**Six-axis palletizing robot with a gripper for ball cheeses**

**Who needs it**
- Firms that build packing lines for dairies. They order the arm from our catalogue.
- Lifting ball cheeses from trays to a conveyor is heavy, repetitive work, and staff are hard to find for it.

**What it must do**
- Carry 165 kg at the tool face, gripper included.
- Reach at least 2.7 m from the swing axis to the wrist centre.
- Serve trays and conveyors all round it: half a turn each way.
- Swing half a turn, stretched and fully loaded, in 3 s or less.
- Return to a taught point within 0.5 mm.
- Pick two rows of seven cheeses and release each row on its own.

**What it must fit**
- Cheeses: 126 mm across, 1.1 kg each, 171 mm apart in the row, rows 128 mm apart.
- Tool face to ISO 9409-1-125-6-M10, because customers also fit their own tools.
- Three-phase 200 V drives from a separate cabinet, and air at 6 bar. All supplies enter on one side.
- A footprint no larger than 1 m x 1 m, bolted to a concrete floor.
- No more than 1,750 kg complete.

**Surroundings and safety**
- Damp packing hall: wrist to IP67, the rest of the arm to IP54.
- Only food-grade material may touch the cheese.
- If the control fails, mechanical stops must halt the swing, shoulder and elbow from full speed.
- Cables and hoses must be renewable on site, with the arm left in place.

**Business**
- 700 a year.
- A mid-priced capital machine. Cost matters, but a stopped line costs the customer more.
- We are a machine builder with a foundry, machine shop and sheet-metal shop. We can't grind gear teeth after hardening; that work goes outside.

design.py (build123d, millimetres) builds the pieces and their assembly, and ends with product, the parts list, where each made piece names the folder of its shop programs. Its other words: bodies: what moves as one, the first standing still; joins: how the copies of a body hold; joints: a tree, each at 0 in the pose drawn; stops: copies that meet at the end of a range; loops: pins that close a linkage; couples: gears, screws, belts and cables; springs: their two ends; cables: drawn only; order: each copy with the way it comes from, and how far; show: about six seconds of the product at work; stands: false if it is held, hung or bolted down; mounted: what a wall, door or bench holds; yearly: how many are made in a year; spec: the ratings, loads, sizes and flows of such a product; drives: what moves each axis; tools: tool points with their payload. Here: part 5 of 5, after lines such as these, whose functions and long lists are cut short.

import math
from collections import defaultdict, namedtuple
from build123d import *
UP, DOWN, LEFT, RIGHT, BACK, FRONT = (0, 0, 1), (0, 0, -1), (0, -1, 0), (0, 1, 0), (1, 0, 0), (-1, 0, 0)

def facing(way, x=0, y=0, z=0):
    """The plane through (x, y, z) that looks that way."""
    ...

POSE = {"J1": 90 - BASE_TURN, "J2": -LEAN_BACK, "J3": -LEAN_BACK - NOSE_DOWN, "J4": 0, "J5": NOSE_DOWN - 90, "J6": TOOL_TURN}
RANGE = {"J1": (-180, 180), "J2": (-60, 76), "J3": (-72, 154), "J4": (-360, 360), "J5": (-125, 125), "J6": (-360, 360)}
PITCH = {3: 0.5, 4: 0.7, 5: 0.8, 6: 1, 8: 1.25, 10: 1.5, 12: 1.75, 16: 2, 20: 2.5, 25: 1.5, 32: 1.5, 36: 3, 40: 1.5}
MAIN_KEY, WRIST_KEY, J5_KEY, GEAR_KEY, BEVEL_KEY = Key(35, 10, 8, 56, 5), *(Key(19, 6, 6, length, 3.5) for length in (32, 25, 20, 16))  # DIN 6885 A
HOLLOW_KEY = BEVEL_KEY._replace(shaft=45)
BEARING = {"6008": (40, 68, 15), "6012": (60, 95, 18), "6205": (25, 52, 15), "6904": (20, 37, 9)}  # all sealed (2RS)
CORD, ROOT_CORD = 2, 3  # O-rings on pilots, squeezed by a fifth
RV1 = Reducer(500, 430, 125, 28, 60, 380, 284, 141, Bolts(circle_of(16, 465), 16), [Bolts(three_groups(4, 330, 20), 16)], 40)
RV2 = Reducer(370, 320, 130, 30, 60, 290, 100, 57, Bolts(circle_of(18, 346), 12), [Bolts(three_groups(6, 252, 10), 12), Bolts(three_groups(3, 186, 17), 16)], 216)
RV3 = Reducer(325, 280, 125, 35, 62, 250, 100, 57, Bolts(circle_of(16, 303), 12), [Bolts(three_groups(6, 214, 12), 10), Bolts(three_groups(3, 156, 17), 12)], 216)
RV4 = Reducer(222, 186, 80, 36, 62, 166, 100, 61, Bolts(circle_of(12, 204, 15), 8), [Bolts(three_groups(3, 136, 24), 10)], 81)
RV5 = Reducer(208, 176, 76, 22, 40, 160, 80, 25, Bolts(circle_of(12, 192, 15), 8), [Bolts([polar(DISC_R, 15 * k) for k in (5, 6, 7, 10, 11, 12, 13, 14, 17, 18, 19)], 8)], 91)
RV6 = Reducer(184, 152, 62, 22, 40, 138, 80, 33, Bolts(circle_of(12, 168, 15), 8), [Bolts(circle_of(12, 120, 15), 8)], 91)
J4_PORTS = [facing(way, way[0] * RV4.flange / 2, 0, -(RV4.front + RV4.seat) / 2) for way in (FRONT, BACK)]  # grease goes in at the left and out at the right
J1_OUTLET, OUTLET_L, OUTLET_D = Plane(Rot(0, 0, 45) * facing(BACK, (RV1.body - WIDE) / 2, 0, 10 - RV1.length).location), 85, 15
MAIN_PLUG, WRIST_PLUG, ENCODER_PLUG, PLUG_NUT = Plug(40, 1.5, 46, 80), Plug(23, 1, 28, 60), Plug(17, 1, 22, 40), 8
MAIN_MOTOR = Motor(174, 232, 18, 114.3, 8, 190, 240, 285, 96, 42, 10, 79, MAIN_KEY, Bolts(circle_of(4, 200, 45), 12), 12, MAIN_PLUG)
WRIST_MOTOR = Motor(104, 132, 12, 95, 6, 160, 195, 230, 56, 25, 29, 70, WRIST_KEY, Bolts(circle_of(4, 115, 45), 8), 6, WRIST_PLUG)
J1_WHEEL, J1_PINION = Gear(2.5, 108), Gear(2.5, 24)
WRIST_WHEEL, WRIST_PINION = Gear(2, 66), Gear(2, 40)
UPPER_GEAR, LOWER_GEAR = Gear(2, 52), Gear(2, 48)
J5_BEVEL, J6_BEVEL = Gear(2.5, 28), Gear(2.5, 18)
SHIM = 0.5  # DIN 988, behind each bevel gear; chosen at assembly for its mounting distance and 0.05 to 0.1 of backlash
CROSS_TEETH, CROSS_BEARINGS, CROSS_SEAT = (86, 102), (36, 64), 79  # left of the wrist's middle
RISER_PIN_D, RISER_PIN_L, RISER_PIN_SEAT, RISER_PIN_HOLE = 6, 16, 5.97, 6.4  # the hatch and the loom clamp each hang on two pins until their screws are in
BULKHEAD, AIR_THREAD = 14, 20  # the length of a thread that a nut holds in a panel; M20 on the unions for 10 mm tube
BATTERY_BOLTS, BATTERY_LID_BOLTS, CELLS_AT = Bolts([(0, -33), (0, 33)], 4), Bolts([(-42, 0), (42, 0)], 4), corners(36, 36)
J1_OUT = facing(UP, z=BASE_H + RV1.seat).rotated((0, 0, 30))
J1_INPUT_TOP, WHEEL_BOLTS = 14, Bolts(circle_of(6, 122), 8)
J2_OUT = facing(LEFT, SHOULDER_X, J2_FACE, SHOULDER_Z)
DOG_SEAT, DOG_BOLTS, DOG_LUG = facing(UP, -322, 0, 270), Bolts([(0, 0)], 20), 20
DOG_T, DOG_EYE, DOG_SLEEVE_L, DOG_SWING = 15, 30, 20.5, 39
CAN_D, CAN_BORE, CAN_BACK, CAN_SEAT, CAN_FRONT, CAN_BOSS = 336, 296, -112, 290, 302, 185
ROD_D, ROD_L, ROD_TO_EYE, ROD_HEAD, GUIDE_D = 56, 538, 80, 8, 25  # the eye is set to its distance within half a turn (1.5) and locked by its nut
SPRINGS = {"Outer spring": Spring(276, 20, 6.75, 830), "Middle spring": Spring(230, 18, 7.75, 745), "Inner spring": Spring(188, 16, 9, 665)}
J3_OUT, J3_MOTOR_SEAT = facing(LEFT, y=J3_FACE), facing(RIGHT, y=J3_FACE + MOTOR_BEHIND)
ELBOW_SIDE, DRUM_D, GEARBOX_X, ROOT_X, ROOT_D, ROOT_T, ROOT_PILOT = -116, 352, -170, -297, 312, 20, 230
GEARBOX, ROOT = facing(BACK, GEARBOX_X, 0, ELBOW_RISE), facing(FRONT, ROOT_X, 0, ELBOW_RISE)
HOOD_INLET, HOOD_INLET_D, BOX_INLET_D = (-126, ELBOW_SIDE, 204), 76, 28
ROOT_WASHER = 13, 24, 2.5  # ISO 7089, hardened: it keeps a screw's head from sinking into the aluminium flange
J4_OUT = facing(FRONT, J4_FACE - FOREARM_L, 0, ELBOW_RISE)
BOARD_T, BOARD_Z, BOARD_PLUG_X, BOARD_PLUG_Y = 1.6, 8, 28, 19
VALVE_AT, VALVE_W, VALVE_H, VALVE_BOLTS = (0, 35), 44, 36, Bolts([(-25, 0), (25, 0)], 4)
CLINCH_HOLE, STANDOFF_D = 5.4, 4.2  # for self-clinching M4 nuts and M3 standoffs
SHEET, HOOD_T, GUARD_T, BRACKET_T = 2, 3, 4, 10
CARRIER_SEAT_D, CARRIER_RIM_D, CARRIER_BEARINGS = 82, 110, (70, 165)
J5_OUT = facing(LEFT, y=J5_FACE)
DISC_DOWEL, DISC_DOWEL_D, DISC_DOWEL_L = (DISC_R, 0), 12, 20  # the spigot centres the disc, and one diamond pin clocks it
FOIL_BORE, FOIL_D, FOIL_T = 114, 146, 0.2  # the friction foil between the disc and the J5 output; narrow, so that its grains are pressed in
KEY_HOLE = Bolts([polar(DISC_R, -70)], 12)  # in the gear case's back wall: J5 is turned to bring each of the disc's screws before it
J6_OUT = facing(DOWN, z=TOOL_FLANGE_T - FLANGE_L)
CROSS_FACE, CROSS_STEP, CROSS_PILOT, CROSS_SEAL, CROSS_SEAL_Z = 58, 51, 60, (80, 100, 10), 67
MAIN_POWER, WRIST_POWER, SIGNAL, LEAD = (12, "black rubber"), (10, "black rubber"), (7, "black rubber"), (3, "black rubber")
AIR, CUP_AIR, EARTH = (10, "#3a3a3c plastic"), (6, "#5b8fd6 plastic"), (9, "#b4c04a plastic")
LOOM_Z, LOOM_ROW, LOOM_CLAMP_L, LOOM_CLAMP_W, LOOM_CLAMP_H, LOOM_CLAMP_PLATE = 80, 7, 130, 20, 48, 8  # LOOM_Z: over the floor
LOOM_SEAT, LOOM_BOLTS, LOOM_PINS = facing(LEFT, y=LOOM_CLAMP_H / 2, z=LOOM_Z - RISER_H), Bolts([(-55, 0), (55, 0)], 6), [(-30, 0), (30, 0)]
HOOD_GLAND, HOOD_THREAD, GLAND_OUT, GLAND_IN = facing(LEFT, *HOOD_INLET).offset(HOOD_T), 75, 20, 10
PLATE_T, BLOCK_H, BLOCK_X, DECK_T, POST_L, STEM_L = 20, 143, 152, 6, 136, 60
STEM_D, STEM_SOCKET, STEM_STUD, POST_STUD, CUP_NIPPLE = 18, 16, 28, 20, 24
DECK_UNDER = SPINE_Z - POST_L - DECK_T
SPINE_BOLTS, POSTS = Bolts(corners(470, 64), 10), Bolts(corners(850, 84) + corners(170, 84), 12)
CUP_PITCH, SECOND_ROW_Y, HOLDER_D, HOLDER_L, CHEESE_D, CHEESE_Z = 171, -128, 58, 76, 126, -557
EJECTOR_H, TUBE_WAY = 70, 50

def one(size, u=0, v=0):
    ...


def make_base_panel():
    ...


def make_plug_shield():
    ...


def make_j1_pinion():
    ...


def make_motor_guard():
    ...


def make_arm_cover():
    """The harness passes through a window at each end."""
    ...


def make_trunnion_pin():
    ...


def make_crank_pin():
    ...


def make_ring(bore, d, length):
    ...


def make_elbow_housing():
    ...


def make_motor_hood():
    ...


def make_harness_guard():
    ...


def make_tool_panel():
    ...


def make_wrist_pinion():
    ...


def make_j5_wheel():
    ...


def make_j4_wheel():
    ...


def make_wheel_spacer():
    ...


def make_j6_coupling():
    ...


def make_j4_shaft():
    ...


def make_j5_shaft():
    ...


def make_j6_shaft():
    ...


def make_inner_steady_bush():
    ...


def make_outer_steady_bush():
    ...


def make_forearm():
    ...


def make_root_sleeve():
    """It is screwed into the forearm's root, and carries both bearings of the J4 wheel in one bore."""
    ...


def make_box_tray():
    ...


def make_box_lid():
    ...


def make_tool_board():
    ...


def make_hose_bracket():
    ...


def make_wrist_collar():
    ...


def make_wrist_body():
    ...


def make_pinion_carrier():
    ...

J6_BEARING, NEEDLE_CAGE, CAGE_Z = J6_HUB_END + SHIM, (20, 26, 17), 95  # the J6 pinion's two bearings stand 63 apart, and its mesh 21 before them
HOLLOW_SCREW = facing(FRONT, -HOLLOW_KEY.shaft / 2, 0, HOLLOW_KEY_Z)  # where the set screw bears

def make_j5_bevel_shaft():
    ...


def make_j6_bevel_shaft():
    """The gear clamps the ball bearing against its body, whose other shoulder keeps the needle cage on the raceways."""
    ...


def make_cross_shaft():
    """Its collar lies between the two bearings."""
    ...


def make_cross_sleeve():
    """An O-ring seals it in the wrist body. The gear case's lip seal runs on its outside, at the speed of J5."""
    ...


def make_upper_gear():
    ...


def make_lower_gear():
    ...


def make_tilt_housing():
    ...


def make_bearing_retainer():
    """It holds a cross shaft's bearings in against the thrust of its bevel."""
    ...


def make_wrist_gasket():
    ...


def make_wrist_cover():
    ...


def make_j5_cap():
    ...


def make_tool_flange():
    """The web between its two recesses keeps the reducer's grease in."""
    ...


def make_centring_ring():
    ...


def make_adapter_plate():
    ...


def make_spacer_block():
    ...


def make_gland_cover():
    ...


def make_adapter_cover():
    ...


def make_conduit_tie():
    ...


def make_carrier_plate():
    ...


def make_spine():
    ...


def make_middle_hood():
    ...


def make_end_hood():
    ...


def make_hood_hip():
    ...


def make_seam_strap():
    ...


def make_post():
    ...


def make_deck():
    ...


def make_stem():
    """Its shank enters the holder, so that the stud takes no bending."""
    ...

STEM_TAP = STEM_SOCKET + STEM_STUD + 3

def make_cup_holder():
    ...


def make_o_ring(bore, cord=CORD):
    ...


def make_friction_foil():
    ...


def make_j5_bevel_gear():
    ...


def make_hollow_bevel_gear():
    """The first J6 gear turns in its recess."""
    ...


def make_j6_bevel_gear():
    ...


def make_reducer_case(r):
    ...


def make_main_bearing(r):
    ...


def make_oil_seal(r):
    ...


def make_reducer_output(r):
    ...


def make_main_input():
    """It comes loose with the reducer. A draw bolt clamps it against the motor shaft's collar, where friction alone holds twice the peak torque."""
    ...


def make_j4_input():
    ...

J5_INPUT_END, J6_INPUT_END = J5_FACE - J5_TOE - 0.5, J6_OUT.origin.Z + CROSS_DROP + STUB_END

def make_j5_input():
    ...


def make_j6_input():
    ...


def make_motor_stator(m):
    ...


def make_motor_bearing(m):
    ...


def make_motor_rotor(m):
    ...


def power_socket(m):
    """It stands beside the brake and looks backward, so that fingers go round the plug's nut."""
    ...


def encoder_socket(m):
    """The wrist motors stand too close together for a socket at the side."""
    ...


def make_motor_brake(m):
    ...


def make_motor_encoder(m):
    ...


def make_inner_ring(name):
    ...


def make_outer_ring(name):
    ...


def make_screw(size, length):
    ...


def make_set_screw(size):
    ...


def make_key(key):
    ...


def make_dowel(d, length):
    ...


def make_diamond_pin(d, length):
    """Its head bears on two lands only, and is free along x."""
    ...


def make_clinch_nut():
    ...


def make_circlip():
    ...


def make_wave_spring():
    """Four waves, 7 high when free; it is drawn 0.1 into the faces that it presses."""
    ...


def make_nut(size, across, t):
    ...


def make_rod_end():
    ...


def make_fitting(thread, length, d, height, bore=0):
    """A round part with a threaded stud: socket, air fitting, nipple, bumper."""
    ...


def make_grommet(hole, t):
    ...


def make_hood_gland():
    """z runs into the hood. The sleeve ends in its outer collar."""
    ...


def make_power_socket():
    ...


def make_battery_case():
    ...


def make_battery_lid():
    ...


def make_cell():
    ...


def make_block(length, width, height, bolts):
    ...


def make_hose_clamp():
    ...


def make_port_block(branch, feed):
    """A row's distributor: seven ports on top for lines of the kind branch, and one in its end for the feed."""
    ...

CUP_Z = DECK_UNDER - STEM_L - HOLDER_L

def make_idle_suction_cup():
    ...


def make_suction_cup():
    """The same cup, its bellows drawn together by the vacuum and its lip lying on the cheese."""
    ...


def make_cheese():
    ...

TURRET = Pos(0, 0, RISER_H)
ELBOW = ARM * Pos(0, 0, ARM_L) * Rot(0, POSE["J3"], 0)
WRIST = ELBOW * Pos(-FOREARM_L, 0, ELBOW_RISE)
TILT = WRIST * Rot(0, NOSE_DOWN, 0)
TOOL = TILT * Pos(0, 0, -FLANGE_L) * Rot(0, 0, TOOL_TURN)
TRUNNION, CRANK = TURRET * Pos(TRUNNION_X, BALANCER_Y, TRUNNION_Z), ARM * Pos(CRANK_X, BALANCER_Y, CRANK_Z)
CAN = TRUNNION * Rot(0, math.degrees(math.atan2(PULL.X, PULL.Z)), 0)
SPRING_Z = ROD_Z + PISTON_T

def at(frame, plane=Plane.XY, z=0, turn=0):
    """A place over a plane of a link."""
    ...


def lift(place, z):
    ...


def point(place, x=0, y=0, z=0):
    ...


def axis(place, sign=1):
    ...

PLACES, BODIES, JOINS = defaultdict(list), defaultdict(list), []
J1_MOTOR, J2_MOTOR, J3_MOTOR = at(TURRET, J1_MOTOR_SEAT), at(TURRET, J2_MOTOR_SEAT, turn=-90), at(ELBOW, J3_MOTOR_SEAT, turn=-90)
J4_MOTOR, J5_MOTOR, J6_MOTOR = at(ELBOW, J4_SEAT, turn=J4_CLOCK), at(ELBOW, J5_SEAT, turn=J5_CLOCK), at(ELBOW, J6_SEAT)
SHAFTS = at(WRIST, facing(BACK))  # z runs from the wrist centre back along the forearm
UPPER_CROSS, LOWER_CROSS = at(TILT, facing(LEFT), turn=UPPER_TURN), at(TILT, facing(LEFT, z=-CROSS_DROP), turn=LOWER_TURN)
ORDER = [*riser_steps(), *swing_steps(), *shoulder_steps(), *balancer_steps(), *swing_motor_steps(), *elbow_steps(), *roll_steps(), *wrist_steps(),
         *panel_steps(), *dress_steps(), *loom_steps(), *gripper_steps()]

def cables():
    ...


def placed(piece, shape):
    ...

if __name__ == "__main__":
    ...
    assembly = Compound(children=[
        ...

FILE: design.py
        *placed("Rod end", make_rod_end()),  # Rod end
        *placed("Rod nut", make_nut(36, 55, 18)),  # Rod nut
        *placed("Trunnion pin", make_trunnion_pin()),  # Trunnion pin
        *placed("Crank pin", make_crank_pin()),  # Crank pin
        *placed("J1 pinion", make_j1_pinion()),  # J1 pinion
        *placed("Elbow housing", make_elbow_housing()),  # Elbow housing
        *placed("J3 reducer case", make_reducer_case(RV3)),  # J3 reducer case
        *placed("J3 reducer output", make_reducer_output(RV3)),  # J3 reducer output
        *placed("J3 reducer input", make_main_input()),  # J3 reducer input
        *placed("J3 oil seal", make_oil_seal(RV3)),  # J3 oil seal
        *placed("J3 main bearing", make_main_bearing(RV3)),  # J3 main bearing
        *placed("J3 O-ring", make_o_ring(RV3.body)),  # J3 O-ring
        *placed("Inner ring 6008", make_inner_ring("6008")),  # Inner ring 6008
        *placed("Outer ring 6008", make_outer_ring("6008")),  # Outer ring 6008
        *placed("J5 wheel", make_j5_wheel()),  # J5 wheel
        *placed("J4 wheel", make_j4_wheel()),  # J4 wheel
        *placed("Inner ring 6012", make_inner_ring("6012")),  # Inner ring 6012
        *placed("Outer ring 6012", make_outer_ring("6012")),  # Outer ring 6012
        *placed("Wheel spacer", make_wheel_spacer()),  # Wheel spacer
        *placed("Wave spring", make_wave_spring()),  # Wave spring
        *placed("Root washer", make_ring(*ROOT_WASHER)),  # Root washer
        *placed("Forearm", make_forearm()),  # Forearm
        *placed("Root sleeve", make_root_sleeve()),  # Root sleeve
        *placed("Forearm O-ring", make_o_ring(ROOT_PILOT, ROOT_CORD)),  # Forearm O-ring
        *placed("Wrist motor stator", make_motor_stator(WRIST_MOTOR)),  # Wrist motor stator
        *placed("Wrist motor brake", make_motor_brake(WRIST_MOTOR)),  # Wrist motor brake
        *placed("Wrist motor encoder", make_motor_encoder(WRIST_MOTOR)),  # Wrist motor encoder
        *placed("Wrist motor rotor", make_motor_rotor(WRIST_MOTOR)),  # Wrist motor rotor
        *placed("Wrist motor bearing", make_motor_bearing(WRIST_MOTOR)),  # Wrist motor bearing
        *placed("Wrist motor O-ring", make_o_ring(WRIST_MOTOR.pilot)),  # Wrist motor O-ring
        *placed("Wrist motor key", make_key(WRIST_KEY)),  # Wrist motor key
        *placed("Wrist pinion", make_wrist_pinion()),  # Wrist pinion
        *placed("Washer M6", make_ring(6.6, 22, 2)),  # Washer M6
        *placed("J6 coupling", make_j6_coupling()),  # J6 coupling
        *placed("Set screw", make_set_screw(5)),  # Set screw
        *placed("J6 shaft", make_j6_shaft()),  # J6 shaft
        *placed("Inner steady bush", make_inner_steady_bush()),  # Inner steady bush
        *placed("J5 shaft", make_j5_shaft()),  # J5 shaft
        *placed("Outer steady bush", make_outer_steady_bush()),  # Outer steady bush
        *placed("J4 shaft", make_j4_shaft()),  # J4 shaft
        *placed("J4 reducer case", make_reducer_case(RV4)),  # J4 reducer case
        *placed("J4 reducer output", make_reducer_output(RV4)),  # J4 reducer output
        *placed("J4 reducer input", make_j4_input()),  # J4 reducer input
        *placed("J4 oil seal", make_oil_seal(RV4)),  # J4 oil seal
        *placed("J4 main bearing", make_main_bearing(RV4)),  # J4 main bearing
        *placed("J4 O-ring", make_o_ring(RV4.body)),  # J4 O-ring
        *placed("Wrist collar", make_wrist_collar()),  # Wrist collar
        *placed("J5 bevel shaft", make_j5_bevel_shaft()),  # J5 bevel shaft
        *placed("Pinion carrier", make_pinion_carrier()),  # Pinion carrier
        *placed("Circlip", make_circlip()),  # Circlip
        *placed("Carrier O-ring", make_o_ring(CARRIER_RIM_D)),  # Carrier O-ring
        *placed("Needle cage", make_ring(*NEEDLE_CAGE)),  # Needle cage
        *placed("Inner ring 6904", make_inner_ring("6904")),  # Inner ring 6904
        *placed("Outer ring 6904", make_outer_ring("6904")),  # Outer ring 6904
        *placed("J6 bevel shaft", make_j6_bevel_shaft()),  # J6 bevel shaft
        *placed("J5 reducer case", make_reducer_case(RV5)),  # J5 reducer case
        *placed("J5 reducer output", make_reducer_output(RV5)),  # J5 reducer output
        *placed("J5 reducer input", make_j5_input()),  # J5 reducer input
        *placed("J5 oil seal", make_oil_seal(RV5)),  # J5 oil seal
        *placed("J5 main bearing", make_main_bearing(RV5)),  # J5 main bearing
        *placed("J5 O-ring", make_o_ring(RV5.body)),  # J5 O-ring
        *placed("Spigot O-ring 80", make_o_ring(RV5.spigot)),  # Spigot O-ring 80
        *placed("Gear key", make_key(GEAR_KEY)),  # Gear key
        *placed("J5 key", make_key(J5_KEY)),  # J5 key
        *placed("Shim 19", make_ring(19.1, 26, SHIM)),  # Shim 19
        *placed("Shim 45", make_ring(45.1, 55, SHIM)),  # Shim 45
        *placed("Bevel key", make_key(BEVEL_KEY)),  # Bevel key
        *placed("Hollow bevel gear", make_hollow_bevel_gear()),  # Hollow bevel gear
        *placed("J5 bevel gear", make_j5_bevel_gear()),  # J5 bevel gear
        *placed("J6 reducer case", make_reducer_case(RV6)),  # J6 reducer case
        *placed("J6 reducer output", make_reducer_output(RV6)),  # J6 reducer output
        *placed("J6 reducer input", make_j6_input()),  # J6 reducer input
        *placed("J6 oil seal", make_oil_seal(RV6)),  # J6 oil seal
        *placed("J6 main bearing", make_main_bearing(RV6)),  # J6 main bearing
        *placed("J6 O-ring", make_o_ring(RV6.body)),  # J6 O-ring
        *placed("J6 bevel gear", make_j6_bevel_gear()),  # J6 bevel gear
        *placed("Tilt housing", make_tilt_housing()),  # Tilt housing
        *placed("Wrist body", make_wrist_body()),  # Wrist body
        *placed("Wrist dowel", make_diamond_pin(DISC_DOWEL_D, DISC_DOWEL_L)),  # Wrist dowel
        *placed("Friction foil", make_friction_foil()),  # Friction foil
        *placed("Key hole plug", make_set_screw(KEY_HOLE.size)),  # Key hole plug
        *placed("J5 cap", make_j5_cap()),  # J5 cap
        *placed("Cross shaft", make_cross_shaft()),  # Cross shaft
        *placed("Cross sleeve", make_cross_sleeve()),  # Cross sleeve
        *placed("Gear case seal", make_ring(CROSS_SEAL[0] - 0.4, CROSS_SEAL[1] + 0.2, CROSS_SEAL[2])),  # Gear case seal
        *placed("Inner ring 6205", make_inner_ring("6205")),  # Inner ring 6205
        *placed("Outer ring 6205", make_outer_ring("6205")),  # Outer ring 6205
        *placed("Bearing retainer", make_bearing_retainer()),  # Bearing retainer
        *placed("Lower gear", make_lower_gear()),  # Lower gear
        *placed("Upper gear", make_upper_gear()),  # Upper gear
        *placed("Wrist gasket", make_wrist_gasket()),  # Wrist gasket
        *placed("Wrist cover", make_wrist_cover()),  # Wrist cover
        *placed("Tool flange", make_tool_flange()),  # Tool flange
        *placed("Base panel", make_base_panel()),  # Base panel
        *placed("Power socket", make_power_socket()),  # Power socket
        *placed("Arm power socket", make_power_socket()),  # Arm power socket
        *placed("Encoder socket", make_fitting(40, BULKHEAD, 52, 36)),  # Encoder socket
        *placed("Lock nut M40", make_nut(40, 46, 7)),  # Lock nut M40
        *placed("Air fitting", make_fitting(AIR_THREAD, BULKHEAD, 26, 28, 10)),  # Air fitting
        *placed("Lock nut M20", make_nut(AIR_THREAD, 24, 6)),  # Lock nut M20
        *placed("Lock nut M12", make_nut(12, 18, 6)),  # Lock nut M12
        *placed("Battery case", make_battery_case()),  # Battery case
        *placed("Tool panel", make_tool_panel()),  # Tool panel
        *placed("Signal socket", make_fitting(25, BULKHEAD, 46, 36)),  # Signal socket
        *placed("Lock nut M25", make_nut(25, 30, 6)),  # Lock nut M25
        *placed("Cable gland", make_fitting(12, BULKHEAD, 18, 26, 7.2)),  # Cable gland
        *placed("Cell", make_cell()),  # Cell
        *placed("Battery lid", make_battery_lid()),  # Battery lid
        *placed("Plug shield", make_plug_shield()),  # Plug shield
        *placed("Earth lug", make_ring(8.4, 16, 2)),  # Earth lug

        *placed("Box tray", make_box_tray()),  # Box tray
        *placed("Standoff", make_ring(3, STANDOFF_D, SHEET + BOARD_Z)),  # Standoff
        *placed("Clinch nut", make_clinch_nut()),  # Clinch nut
        *placed("Motor guard", make_motor_guard()),  # Motor guard
        *placed("Arm cover", make_arm_cover()),  # Arm cover
        *placed("Motor hood", make_motor_hood()),  # Motor hood
        *placed("Harness guard", make_harness_guard()),  # Harness guard
        *placed("Hood gland", make_hood_gland()),  # Hood gland
        *placed("Hood gland nut", make_ring(HOOD_THREAD, HOOD_THREAD + 11, 6)),  # Hood gland nut
        *placed("Box grommet", make_grommet(BOX_INLET_D, SHEET)),  # Box grommet
        *placed("Hose gland", make_fitting(32, 12, 42, 45, 24)),  # Hose gland
        *placed("Lock nut M32", make_nut(32, 41, 7)),  # Lock nut M32
        *placed("Tool board", make_tool_board()),  # Tool board
        *placed("Valve", make_block(110, VALVE_W, VALVE_H, VALVE_BOLTS)),  # Valve
        *placed("Box lid", make_box_lid()),  # Box lid
        *placed("Hose bracket", make_hose_bracket()),  # Hose bracket
        *placed("Hose clamp", make_hose_clamp()),  # Hose clamp
        *placed("Adapter plate", make_adapter_plate()),  # Adapter plate
        *placed("Centring ring", make_centring_ring()),  # Centring ring
        *placed("Dowel", make_dowel(10, 30)),  # Dowel
        *placed("Spacer block", make_spacer_block()),  # Spacer block
        *placed("Conduit tie", make_conduit_tie()),  # Conduit tie
        *placed("Gland cover", make_gland_cover()),  # Gland cover
        *placed("Adapter cover", make_adapter_cover()),  # Adapter cover
        *placed("Carrier plate", make_carrier_plate()),  # Carrier plate
        *placed("Manifold", make_port_block(CUP_AIR, AIR)),  # Manifold
        *placed("Sensor box", make_port_block(LEAD, SIGNAL)),  # Sensor box
        *placed("Spine", make_spine()),  # Spine
        *placed("Middle hood", make_middle_hood()),  # Middle hood
        *placed("End hood", make_end_hood()),  # End hood
        *placed("Hood hip", make_hood_hip()),  # Hood hip
        *placed("Seam strap", make_seam_strap()),  # Seam strap
        *placed("Deck", make_deck()),  # Deck
        *placed("Stem", make_stem()),  # Stem
        *placed("Ejector", make_fitting(12, 18, 30, EJECTOR_H, 5)),  # Ejector
        *placed("Cup holder", make_cup_holder()),  # Cup holder
        *placed("Idle suction cup", make_idle_suction_cup()),  # Idle suction cup
        *placed("Suction cup", make_suction_cup()),  # Suction cup
        *placed("Post", make_post()),  # Post
        *placed("Cheese", make_cheese()),  # Cheese
        *placed("Screw M3x6", make_screw(3, 6)),  # Screw M3x6
        *placed("Screw M4x8", make_screw(4, 8)),  # Screw M4x8
        *placed("Screw M4x10", make_screw(4, 10)),  # Screw M4x10
        *placed("Screw M4x16", make_screw(4, 16)),  # Screw M4x16
        *placed("Screw M4x30", make_screw(4, 30)),  # Screw M4x30
        *placed("Screw M4x40", make_screw(4, 40)),  # Screw M4x40
        *placed("Screw M5x8", make_screw(5, 8)),  # Screw M5x8
        *placed("Screw M5x10", make_screw(5, 10)),  # Screw M5x10
        *placed("Screw M6x10", make_screw(6, 10)),  # Screw M6x10
        *placed("Screw M6x12", make_screw(6, 12)),  # Screw M6x12
        *placed("Screw M6x16", make_screw(6, 16)),  # Screw M6x16
        *placed("Screw M6x20", make_screw(6, 20)),  # Screw M6x20
        *placed("Screw M6x60", make_screw(6, 60)),  # Screw M6x60
        *placed("Screw M8x12", make_screw(8, 12)),  # Screw M8x12
        *placed("Screw M8x16", make_screw(8, 16)),  # Screw M8x16
        *placed("Screw M8x20", make_screw(8, 20)),  # Screw M8x20
        *placed("Screw M8x25", make_screw(8, 25)),  # Screw M8x25
        *placed("Screw M8x30", make_screw(8, 30)),  # Screw M8x30
        *placed("Screw M8x40", make_screw(8, 40)),  # Screw M8x40
        *placed("Screw M8x50", make_screw(8, 50)),  # Screw M8x50
        *placed("Screw M8x70", make_screw(8, 70)),  # Screw M8x70
        *placed("Screw M10x25", make_screw(10, 25)),  # Screw M10x25
        *placed("Screw M10x30", make_screw(10, 30)),  # Screw M10x30
        *placed("Screw M10x35", make_screw(10, 35)),  # Screw M10x35
        *placed("Screw M10x40", make_screw(10, 40)),  # Screw M10x40
        *placed("Screw M10x70", make_screw(10, 70)),  # Screw M10x70
        *placed("Screw M12x25", make_screw(12, 25)),  # Screw M12x25
        *placed("Stainless screw M12x25", make_screw(12, 25)),  # Stainless screw M12x25
        *placed("Screw M12x30", make_screw(12, 30)),  # Screw M12x30
        *placed("Screw M12x40", make_screw(12, 40)),  # Screw M12x40
        *placed("Screw M12x45", make_screw(12, 45)),  # Screw M12x45
        *placed("Screw M12x65", make_screw(12, 65)),  # Screw M12x65
        *placed("Screw M12x75", make_screw(12, 75)),  # Screw M12x75
        *placed("Screw M12x90", make_screw(12, 90)),  # Screw M12x90
        *placed("Screw M12x130", make_screw(12, 130)),  # Screw M12x130
        *placed("Screw M16x45", make_screw(16, 45)),  # Screw M16x45
        *placed("Screw M16x55", make_screw(16, 55)),  # Screw M16x55
        *placed("Screw M16x70", make_screw(16, 70)),  # Screw M16x70
        *placed("Screw M16x150", make_screw(16, 150)),  # Screw M16x150
        *placed("Screw M20x55", make_screw(20, 55)),  # Screw M20x55
        *placed("Screw M20x65", make_screw(20, 65)),  # Screw M20x65
    ])


# ================================================================ product
YELLOW, GREY, PALE, BLACK = "#e8c422 paint", "#74797e paint", "#bdbdb5 paint", "blackened steel"
IRON, DUCTILE, MILD, SHEET_STEEL = "cast iron", "ductile iron", "mild steel S235", "steel DC01"
C45, ALLOY, GEAR_STEEL, STAINLESS = "steel C45", "alloy steel 42CrMo4", "case-hardening steel 16MnCr5", "stainless steel 304"
ALUMINIUM, ACETAL = "aluminium 6061-T6", "acetal (POM)"
MADE = [(MILD, "#9aa6b8 paint", ["Floor plate", "Riser side", "Riser back", "Riser hatch", "Clamp bridge", "Riser top", "Plug shield"]),
        (IRON, GREY, ["Base"]), (MILD, GREY, ["Base panel"]), ("structural steel S355", GREY, ["Stop rail", "Stop clamp"]), (ALLOY, GREY, ["J1 stop"]),
        (DUCTILE, YELLOW, ["Turret", "Lower arm", "Balancer can", "Elbow housing", "Wrist body", "Tilt housing"]),
        ("aluminium A356", YELLOW, ["Forearm"]), (ALUMINIUM, YELLOW, ["Wrist cover", "J5 cap"]), ("wear steel 450 HB", YELLOW, ["J1 stop dog"]),
        (MILD, YELLOW, ["Motor guard", "Tool panel"]), (SHEET_STEEL, YELLOW, ["Motor hood", "Harness guard", "Arm cover", "Cable saddle"]),
        (SHEET_STEEL, PALE, ["Box tray", "Box lid"]), (SHEET_STEEL, "steel", ["Bearing retainer"]), (C45, YELLOW, ["Balancer cap", "Balancer lid"]),
        (C45, "steel", ["Piston", "Guide rod", "Pinion carrier", "Wheel spacer", "Root sleeve"]), (C45, BLACK, ["Cable pipe"]), (C45, "chrome", ["Balancer rod"]),
        (ALLOY, BLACK, ["Dog sleeve", "Trunnion pin", "Crank pin", "Wrist collar", "Cross sleeve", "Tool flange"]),
        (ALLOY, "steel", ["J4 shaft", "J5 shaft", "J6 shaft", "J6 coupling", "Cross shaft"]),
        (GEAR_STEEL, "steel", ["Centre gear", "J1 pinion", "Wrist pinion", "J4 wheel", "J5 wheel", "J5 bevel shaft", "J6 bevel shaft", "Upper gear", "Lower gear"]),
        ("phosphor bronze", "bronze", ["Trunnion bush", "Rod bush", "Guide bush", "Inner steady bush", "Outer steady bush"]), ("spring steel", BLACK, list(SPRINGS)),
        (ALUMINIUM, "aluminium", ["Adapter plate", "Spacer block", "Carrier plate", "Spine", "Deck", "Post"]),
        (STAINLESS, "stainless steel", ["Hose bracket", "Conduit tie", "Gland cover", "Adapter cover", "Middle hood", "End hood", "Hood hip", "Seam strap", "Stem", "Centring ring"]),
        (ACETAL, "white plastic", ["Cup holder"]), (ACETAL, "black plastic", ["Pipe liner"]),
        ("rubber NBR", "black rubber", ["Wrist gasket", "Stop flap", "Saddle liner"]), ("FR4", "green plastic", ["Tool board"])]
FINE = 1.5  # the pitch of glands and bulkhead fittings
MITRE = "hardened and ground zerol mitre gear of a matched pair, module {}, {} teeth, bore {} with keyway"


def bought(name, finish="steel", grams=None, **more):
    return {"bought": name, "finish": finish, **({"grams": grams} if grams else {}), **more}


def threads(bolts, z0, z1, male=False, pitch=None):
    return [{"male": male, "d": bolts.size, "pitch": pitch or PITCH[bolts.size], "from": [*p, z0], "to": [*p, z1]} for p in bolts.points]


def stud(size, length, pitch=None):
    return threads(one(size), 0, -length, True, pitch)


def port_threads(planes, size, depth):
    return [{"male": False, "d": size, "pitch": PITCH[size], "from": point(plane.location), "to": point(plane.location, z=-depth)} for plane in planes]


def plug_thread(plug, plane=Plane.XY, male=False):
    return [{"male": male, "d": plug.thread, "pitch": plug.pitch, "from": point(plane.location), "to": point(plane.location, z=-PLUG_NUT)}]


def o_ring_for(pilot, cord=CORD):
    return bought(f"ORING {pilot - 1.6 * cord:g}x{cord}", "black rubber", material="rubber NBR")


def reducer_pieces(joint, r, model, grams, input_threads=()):
    """grams: case, output, input, one main bearing."""
    sold_as = f"cycloidal reducer {model} class, {r.ratio}:1"
    holes = [] if r is RV1 else [t for bolts in r.out for t in threads(bolts, 0, -2 * bolts.size)]
    ports = {"J1": port_threads([J1_OUTLET], 12, 11), "J4": port_threads(J4_PORTS, 8, 10)}.get(joint, [])
    return {f"{joint} reducer case": bought(sold_as, BLACK, grams[0], threads=ports), f"{joint} reducer output": bought(sold_as, BLACK, grams[1], threads=holes),
            f"{joint} reducer input": bought(sold_as, "steel", grams[2], threads=list(input_threads)),
            f"{joint} main bearing": bought(sold_as, "steel", grams[3]), f"{joint} oil seal": bought(sold_as, "black rubber", material="rubber NBR"),
            f"{joint} O-ring": o_ring_for(r.body)}


def motor_pieces(name, m, sold_as, grams):
    """grams: stator, rotor, brake, encoder, one bearing."""
    return {f"{name} motor stator": bought(sold_as, "black paint", grams[0]),
            f"{name} motor rotor": bought(sold_as, "steel", grams[1], threads=threads(one(m.draw), -m.shaft, 2 * m.draw + 2 - m.shaft)),
            f"{name} motor brake": bought(sold_as, "black paint", grams[2], threads=plug_thread(m.plug, power_socket(m), True)),
            f"{name} motor encoder": bought(sold_as, "#c0281e plastic", grams[3], threads=plug_thread(ENCODER_PLUG, encoder_socket(m), True)),
            f"{name} motor bearing": bought(sold_as, "steel", grams[4]), f"{name} motor O-ring": o_ring_for(m.pilot),
            f"{name} motor key": bought(f"parallel key DIN 6885 A {m.key.w}x{m.key.h}x{m.key.length}", material=C45)}


PIECES = {
    **{name: {"folder": name.lower().replace(" ", "_"), "material": material, "finish": finish} for material, finish, names in MADE for name in names},
    # Screws are class 12.9, set with thread locker, which also seals the holes that open into grease; the vacuum threads take sealant.
    **{name: bought("ISO4762 " + name.split()[1], BLACK) for name in PLACES if name.startswith("Screw")},
    **{f"Screw {size}": bought(f"ISO4762 {size}", "stainless steel") for size in ("M4x30", "M5x8", "M5x10", "M10x40")},  # A2, on the gripper's outside
    "Stainless screw M12x25": bought("ISO4762 M12x25", "stainless steel"),  # A2, under the deck, over the cheeses
    **reducer_pieces("J1", RV1, "hollow RV-400C", (40000, 62000, 5500, 2200), threads(WHEEL_BOLTS, J1_INPUT_TOP, J1_INPUT_TOP - 16)),
    **reducer_pieces("J2", RV2, "RV-550F", (20500, 50000, 2000, 1200)),
    **reducer_pieces("J3", RV3, "RV-500N", (16500, 36500, 2000, 1000)),
    **reducer_pieces("J4", RV4, "sealed hollow RV-125N", (4600, 8000, 900, 200)),
    **reducer_pieces("J5", RV5, "RV-100N", (3600, 8800, 280, 160), threads(one(6), J5_INPUT_END, J5_INPUT_END - 12)),
    **reducer_pieces("J6", RV6, "RV-60N", (2200, 6300, 250, 100), threads(one(6), J6_INPUT_END, J6_INPUT_END + 12)),
    **{f"Spigot O-ring {r.spigot}": o_ring_for(r.spigot) for r in (RV1, RV2, RV5)},
    "Forearm O-ring": o_ring_for(ROOT_PILOT, ROOT_CORD), "Carrier O-ring": o_ring_for(CARRIER_RIM_D),
    "Gear case seal": bought("radial shaft seal DIN 3760 AS 80x100x10, with dust lip", "black rubber", material="rubber NBR"),
    "J5 bevel gear": bought(MITRE.format(*J5_BEVEL, J5_KEY.shaft), material=GEAR_STEEL), "J6 bevel gear": bought(MITRE.format(*J6_BEVEL, BEVEL_KEY.shaft), material=GEAR_STEEL),
    "Hollow bevel gear": bought(MITRE.format(*J5_BEVEL, HOLLOW_KEY.shaft), material=GEAR_STEEL, threads=port_threads([HOLLOW_SCREW.offset(6.5)], 5, 6.5)),
    **motor_pieces("Main", MAIN_MOTOR, "AC servo motor 200 V 4.5 kW 30 N m 4000 rpm with 90 V brake and absolute encoder", (15000, 8000, 4000, 400, 400)),
    **motor_pieces("Wrist", WRIST_MOTOR, "AC servo motor 200 V 2.5 kW 11 N m 4000 rpm with 90 V brake and absolute encoder", (5200, 2400, 1100, 150, 130)),
    **{f"{ring} ring {name}": bought(f"deep-groove ball bearing {name}-2RS", material="bearing steel 100Cr6") for name in BEARING for ring in ("Inner", "Outer")},
    "Main motor plug": bought("keyed motor plug M40, 630 V, 3 x 90 A peak, earth and brake pair", "aluminium", 260, threads=plug_thread(MAIN_PLUG)),
    "Wrist motor plug": bought("keyed motor plug M23, 630 V, 3 x 30 A, earth and brake pair", "aluminium", 100, threads=plug_thread(WRIST_PLUG)),
    "Encoder plug": bought("keyed signal plug M17, 9 poles", "aluminium", 40, threads=plug_thread(ENCODER_PLUG)),
    "Needle cage": bought("needle roller and cage assembly K 20x26x17", grams=16),
    "Friction foil": bought(f"diamond-coated steel friction foil {FOIL_BORE} x {FOIL_D} x {FOIL_T}, with holes for eleven M8 screws and a pin", material="spring steel"),
    "Circlip": bought("circlip DIN 471 40x1.75", BLACK, material="spring steel", flexible=True),
    "Wave spring": bought("wave spring washer for a 95 mm bearing bore, free height 7, 350 N at 4", BLACK, material="spring steel", flexible=True),
    **{name: bought(f"parallel key DIN 6885 A {key.w}x{key.h}x{key.length}", material=C45) for name, key in (("Gear key", GEAR_KEY), ("J5 key", J5_KEY), ("Bevel key", BEVEL_KEY))},
    **{f"Shim {d}": bought(f"shim ring DIN 988 {d}x{outside}x{SHIM}", material=SHEET_STEEL) for d, outside in ((19, 26), (45, 55))},
    "Wrist dowel": bought("hardened and ground diamond dowel pin, shank 12 p6, head 11.95, 20 long", material="bearing steel 100Cr6"), "Key hole plug": bought("ISO4026 M12x12", BLACK),
    "Washer M6": bought("large washer ISO 7094, 6.6 x 22 x 2", material=C45), "Washer M12": bought("large washer ISO 7094, 13.5 x 44 x 4", material=C45),
    "Set screw": bought("ISO4026 M5x5", BLACK), "Dowel": bought("ISO2338 10x30"), "Dog bolt": bought("ISO4017 M20x40", BLACK),
    "Root washer": bought("washer ISO 7089, 300 HV, 13 x 24 x 2.5", BLACK, material=C45),
    "Stop washer": bought("conical washer DIN 6796, 21 x 45 x 5, 6.4 high when free, drawn flat by its screw", BLACK, material="spring steel"),
    "Riser pin": bought(f"ISO2338 {RISER_PIN_D}x{RISER_PIN_L}"),
    "Base dowel": bought("hardened dowel pin ISO 8734, 16 m6 x 40", material="bearing steel 100Cr6"),
    "Base diamond pin": bought("hardened and ground diamond dowel pin, shank 16 p6, head 15.95, 40 long", material="bearing steel 100Cr6"),
    "Rod end": bought("rod end SA 35, M36x3, maintenance-free", grams=1300, threads=threads(one(36), -56, -140, male=True)),
    "Rod wiper": bought("rod wiper 56 x 66 x 7 in a steel case", "black rubber", material="rubber NBR"),
    "Rod nut": bought("thin lock nut M36x3", grams=220, threads=threads(one(36), 0, 18)),
    "Bumper": bought("polyurethane buffer 50 x 30, 95 Shore A, with M10 stud", "black rubber", 90, threads=stud(10, 16)),
    "Grease nipple": bought("grease nipple DIN 71412 M8", "brass", 8, threads=stud(8, 8)),
    "Grease plug": bought("screw plug M8 with bonded seal", BLACK, 6, threads=stud(8, 8)),
    "Outlet pipe": bought("grease extension pipe M12 to M8, 85 long, with bonded seal", grams=105, threads=stud(12, 9) + threads(one(8), OUTLET_L, OUTLET_L - 10)),
    "Power socket": bought("keyed heavy-duty connector size 24B, 690 V, 6 x 100 A, 6 x 16 A and earth", "black paint", 750),
    "Arm power socket": bought("keyed modular heavy-duty connector size 24B, 690 V, 3 x 100 A, 9 x 40 A, 12 x 10 A and earth", "black paint", 750),
    "Encoder socket": bought("keyed round connector, 61 poles, M40", "aluminium", 180, threads=stud(40, BULKHEAD)),
    "Signal socket": bought("keyed round connector, 24 poles, M25", "aluminium", 110, threads=stud(25, BULKHEAD)),
    "Air fitting": bought("bulkhead push-in union M20x1.5 for 10 mm air tube", "brass", 90, threads=stud(AIR_THREAD, BULKHEAD, FINE)),
    "Cable gland": bought("cable gland M12x1.5 for 7 mm cable", "brass", 30, threads=stud(12, BULKHEAD, FINE)),
    "Hose gland": bought("conduit gland M32x1.5", "black plastic", 40, threads=stud(32, 12)),
    "Lock nut M12": bought("ISO4035 M12x1.5", "brass"),
    **{f"Lock nut M{size}": bought(f"gland lock nut M{size}x1.5", "brass", grams, threads=threads(one(size), 0, t, pitch=FINE)) for size, t, grams in ((20, 6, 9), (25, 6, 15), (32, 7, 38), (40, 7, 34))},
    "Earth lug": bought("ring terminal M8 for the 16 mm2 earth wire", "brass", material="copper"),
    "Battery case": bought("battery holder for 4 D cells, with contacts, 0.5 A fuse and brass inserts", "#3a3a3c plastic", 200, threads=threads(BATTERY_LID_BOLTS, 65, 51)),
    "Battery lid": bought("lid for the battery holder", "#3a3a3c plastic", 40), "Cell": bought("alkaline cell LR20 (D) 1.5 V", grams=140),
    "Entry frame": bought("split cable entry frame with compression screws and 17 rubber strain-relief modules", "black plastic", 800),
    "Loom clamp": bought("split two-row cable clamp for 17 lines, with rubber inserts, steel sleeves and a tapped steel cover plate", "black plastic", 260,
                         threads=threads(LOOM_BOLTS, LOOM_CLAMP_H - LOOM_CLAMP_PLATE, LOOM_CLAMP_H)),
    "Deck clamp": bought("split four-line cable clamp with rubber inserts and steel sleeves", "black plastic", 110),
    "Cable star": bought("slit strain-relief star for 13 lines, 63 mm", "black rubber", material="rubber NBR"),
    "Hood gland": bought("split conduit gland M75x1.5 with rubber strain-relief insert for 13 lines", "black plastic", 110, threads=threads(one(HOOD_THREAD), 0, GLAND_IN, True, FINE)),
    "Hood gland nut": bought("ring nut M75x1.5", "brass", 70, threads=threads(one(HOOD_THREAD), 0, 6, pitch=FINE)),
    "Box grommet": bought("rubber grommet for a 28 mm hole", "black rubber", material="rubber"),
    "Clinch nut": bought("CLINCH M4"), "Standoff": bought("STANDOFF M3x10"),
    "Valve": bought("two solenoid air valves 3/2, 24 V 2 W, on one base with a common inlet", "aluminium", 420),
    "Hose clamp": bought("sliding holder for 28 mm conduit, with steel sleeves", "#5b8fd6 plastic", 100),
    "Manifold": bought("air distributor block with push-in ports, one for 10 mm and seven for 6 mm tube", "aluminium", 260),
    "Sensor box": bought("passive sensor box IP67, seven M8 sockets and one M12 plug for the trunk cable", "black plastic", 150),
    "Ejector": bought("self-venting vacuum ejector (open silencer, no check valve) with 24 V vacuum switch, M12 port", "black plastic", 70, threads=stud(12, 18)),
    **{cup: bought("food-grade silicone bellows suction cup 78 mm with M12 nipple", "white plastic", 30, threads=threads(one(12), 0, CUP_NIPPLE, male=True))
       for cup in ("Suction cup", "Idle suction cup")},
    "Cheese": bought("Edam ball cheese", "#e8920e plastic", 1100, prop=True),
}
PIECES["Stem"]["threads"] = threads(one(12), -4, -STEM_STUD, male=True)
PIECES["Post"]["threads"] = threads(one(12), -4, -POST_STUD, male=True)
PIECES["Balancer rod"]["threads"] = threads(one(36), ROD_L, ROD_L - 66)
PIECES["Spine"]["threads"] = threads(POSTS, 0, PLATE_T)
PIECES["Cup holder"]["threads"] = threads(one(12), -STEM_SOCKET, -STEM_TAP)


def hinge(name, parent, child, place, sign=1):
    joint = {"name": name, "type": "hinge", "on": parent, "moves": child, "at": point(place), "axis": axis(place, sign)}
    return {**joint, "range": [end - POSE[name] for end in RANGE[name]]} if name in RANGE else joint


def spindle(body, parent, place, sign=1):
    return hinge(body, parent, body, place, sign)


def geared(follows, drive, ratio, *between, **more):
    return {"follows": follows, "drive": drive, "ratio": ratio, "between": list(between), **more}


def drive(joint, name, number, rated, peak, speed, **more):
    return {"joint": joint, "by": [f"{name} motor stator-{number}", f"{name} motor rotor-{number}"], "rated": rated, "peak": peak, "speed": speed, "brake": True, **more}


WRIST_STAGE = -WRIST_WHEEL.teeth / WRIST_PINION.teeth

product = {
    "name": "R-2000iB long-arm robot with cheese gripper",
    "yearly": 700,
    "pieces": PIECES,
    "bodies": dict(BODIES),
    "joins": JOINS,
    "joints": [
        hinge("J1", "base", "turret", TURRET), hinge("J2", "turret", "lower arm", at(TURRET, J2_OUT)), hinge("J3", "lower arm", "forearm", at(ELBOW, J3_OUT), -1),
        hinge("J4", "forearm", "wrist", at(ELBOW, J4_OUT), -1), hinge("J5", "wrist", "tilt", at(WRIST, J5_OUT), -1), hinge("J6", "tilt", "tool", at(TILT, J6_OUT), -1),
        {**spindle("stop dog", "turret", at(TURRET, DOG_SEAT, DOG_T / 2)), "range": [-DOG_SWING, DOG_SWING]},  # the base's stop pushes it in J1's last 4 degrees
        spindle("can", "turret", at(TRUNNION, facing(RIGHT))),
        {"name": "rod", "type": "slide", "on": "can", "moves": "rod", "at": point(CAN, z=CAN_FRONT), "axis": axis(CAN)},
        spindle("J1 input", "turret", at(TURRET, J1_OUT)), spindle("J1 rotor", "turret", J1_MOTOR),
        spindle("J2 rotor", "turret", J2_MOTOR, -1), spindle("J3 rotor", "forearm", J3_MOTOR),
        spindle("J4 shaft", "forearm", at(ELBOW, ROOT), -1), spindle("J4 rotor", "forearm", J4_MOTOR),
        spindle("J5 input", "tilt", at(WRIST, J5_OUT), -1), spindle("J5 shaft", "wrist", lift(SHAFTS, CARRIER_BEARINGS[0])),
        spindle("J5 motor cages", "forearm", J5_MOTOR), spindle("J5 rotor", "J5 motor cages", J5_MOTOR),
        spindle("J6 input", "tilt", at(TILT, J6_OUT)), spindle("lower cross shaft", "tilt", lift(LOWER_CROSS, CROSS_BEARINGS[1])),
        spindle("upper cross shaft", "tilt", lift(UPPER_CROSS, CROSS_BEARINGS[1])),  # it runs in the wrist body, on the J5 axis; its turn is counted from the tilt housing
        spindle("J6 needle cage", "wrist", lift(SHAFTS, CARRIER_BEARINGS[0])), spindle("J6 shaft", "J6 needle cage", lift(SHAFTS, CARRIER_BEARINGS[0]))],
    # J2 and J3 meet a buffer within a degree past each end of their ranges.
    "stops": [{"joint": "stop dog", "at": end, "between": ["J1 stop dog-1", "Turret-1"]} for end in (-DOG_SWING, DOG_SWING)],
    "loops": [{"between": ["rod", "lower arm"], "at": point(CRANK), "axis": RIGHT}],
    "couples": [
        geared("J1 input", "J1", RV1.ratio, "J1 reducer input-1", "J1 reducer output-1", unit=True),
        geared("J1 rotor", "J1 input", -J1_WHEEL.teeth / J1_PINION.teeth, "J1 pinion-1", "Centre gear-1"),
        geared("J2 rotor", "J2", RV2.ratio, "J2 reducer input-1", "J2 reducer output-1", unit=True),
        geared("J3 rotor", "J3", -RV3.ratio, "J3 reducer input-1", "J3 reducer output-1", unit=True),
        geared("J4 shaft", "J4", RV4.ratio, "J4 reducer input-1", "J4 reducer output-1", unit=True),
        geared("J4 rotor", "J4 shaft", WRIST_STAGE, "Wrist pinion-1", "J4 wheel-1"),
        geared("J5 input", "J5", -RV5.ratio, "J5 reducer input-1", "J5 reducer output-1", unit=True),
        geared("J5 shaft", "J5", RV5.ratio - 1, "Hollow bevel gear-1", "J5 bevel gear-1"),
        geared("J5 motor cages", "J4", WRIST_STAGE, "Wrist pinion-2", "J5 wheel-1"),
        geared("J5 rotor", "J5 shaft", WRIST_STAGE, "Wrist pinion-2", "J5 wheel-1"),
        geared("J6 input", "J6", -RV6.ratio, "J6 reducer input-1", "J6 reducer output-1", unit=True),
        geared("lower cross shaft", "J6 input", -1, "J6 bevel gear-3", "J6 bevel gear-2"),
        geared("upper cross shaft", "lower cross shaft", -LOWER_GEAR.teeth / UPPER_GEAR.teeth, "Upper gear-1", "Lower gear-1"),
        geared("J6 needle cage", "J5", 1, "J6 bevel gear-1", "J6 bevel gear-4"),
        geared("J6 shaft", "upper cross shaft", -1, "J6 bevel gear-1", "J6 bevel gear-4")],
    # Rated: the motor's torque x ratio x 0.8, or the reducer's rating where that is less. Peak: what the reducer allows while speeding up.
    "drives": [drive("J1", "Main", 2, 3900, 9800, 110), drive("J2", "Main", 1, 5180, 13500, 110), drive("J3", "Main", 3, 4900, 12250, 110),
               drive("J4", "Wrist", 1, 1170, 2900, 150), drive("J5", "Wrist", 2, 1000, 2500, 150, **{"with": "J4"}),
               drive("J6", "Wrist", 3, 600, 1500, 220, **{"with": "J5"})],  # it turns with J4 as well
    "tools": [{"on": "Tool flange-1", "at": point(TOOL), "payload_kg": 165}],
    "springs": [{"copy": f"{name}-1", "from": ["can", point(CAN, z=CAN_SEAT)], "to": ["rod", point(CAN, z=SPRING_Z)]} for name in SPRINGS],
    # Supply, from the cabinet (left out) to the base's sockets; its two-channel stop circuit drops the amplifier's contactors and the brake supply.
    #   Motors:   six-axis amplifier, 3 x 200 V, behind the cabinet's breaker. J1 to J3 30 A, 85 A peak, on 100 A contacts and 4 x 4 mm2 (12 mm);
    #             J4 to J6 11 A, 30 A peak, on 40 A contacts and 4 x 1.5 mm2 (10 mm). J1 and J2 are on the power socket, the others on the arm power socket.
    #             The fourth core earths each motor and its link; the base has its own 16 mm2.
    #   Brakes:   brake output, 90 V DC, 0.4 A each, a pair in each motor's power cable; they hold when it is off.
    #   Encoders: axis card, 5 V 0.3 A each and a serial line (7 mm); encoder socket. Four D cells keep the counts, 6 V, fused (3 mm lead).
    #   Tool:     for each row of cups 24 V 2 A, one output and seven inputs (7 mm) to a fused tool board, which switches the row's valve (3 mm lead)
    #             and reads its seven vacuum switches through the conduit and the row's sensor box. Two spare lines end on the elbow's sockets.
    #   Air:      6 bar, 10 mm tube from the base over the valves to each row's manifold, and 6 mm tubes to the ejectors. The base's other fittings are spare.
    #             With its valve off, air comes back into a row's cups through the ejectors' exhausts, and the cheeses are let go at once.
    # The 17 lines through J1 are PUR robot cable and robot air hose, rated for a twist of 360 degrees a metre either way and for fixed bends of 4 diameters.
    "cables": cables(),
    "order": ORDER,
    "show": [{"move": {"J2": 8, "J3": 2, "J5": 6}, "seconds": 0.8}, {"move": {"J4": 6}, "seconds": 0.3},
             {"move": {"J2": 10, "J3": 32, "J4": 0, "J5": -22}, "seconds": 1},
             {"move": {"J1": -185, "J2": 35, "J3": 50, "J5": -15, "J6": 90}, "seconds": 2},
             {"move": {"J2": 55, "J3": 58, "J5": -3}, "seconds": 0.9}, {"move": {"J2": 20, "J3": 42, "J4": -20, "J5": -22}, "seconds": 0.8},
             {"move": {"J1": 0, "J2": 0, "J3": 0, "J4": 0, "J5": 0, "J6": 0}, "seconds": 2}],
    "stands": False,
    "mounted": ["Floor plate-1"],  # on four M24 floor anchors, which are left out
    "spec": {"grams": 1190000 + 220000 + 50000,  # the arm; riser and loaded gripper are estimates
             "mates": [["Tool flange-1", "PCD 125"]],
             "flows": [{"of": "air", "bar": 0.8, "in": point(TOOL, 0, y, CUP_Z + 2), "out": point(TOOL, 0, y, DECK_UNDER + EJECTOR_H), "bore": 4} for y in (0, SECOND_ROW_Y)]},
}
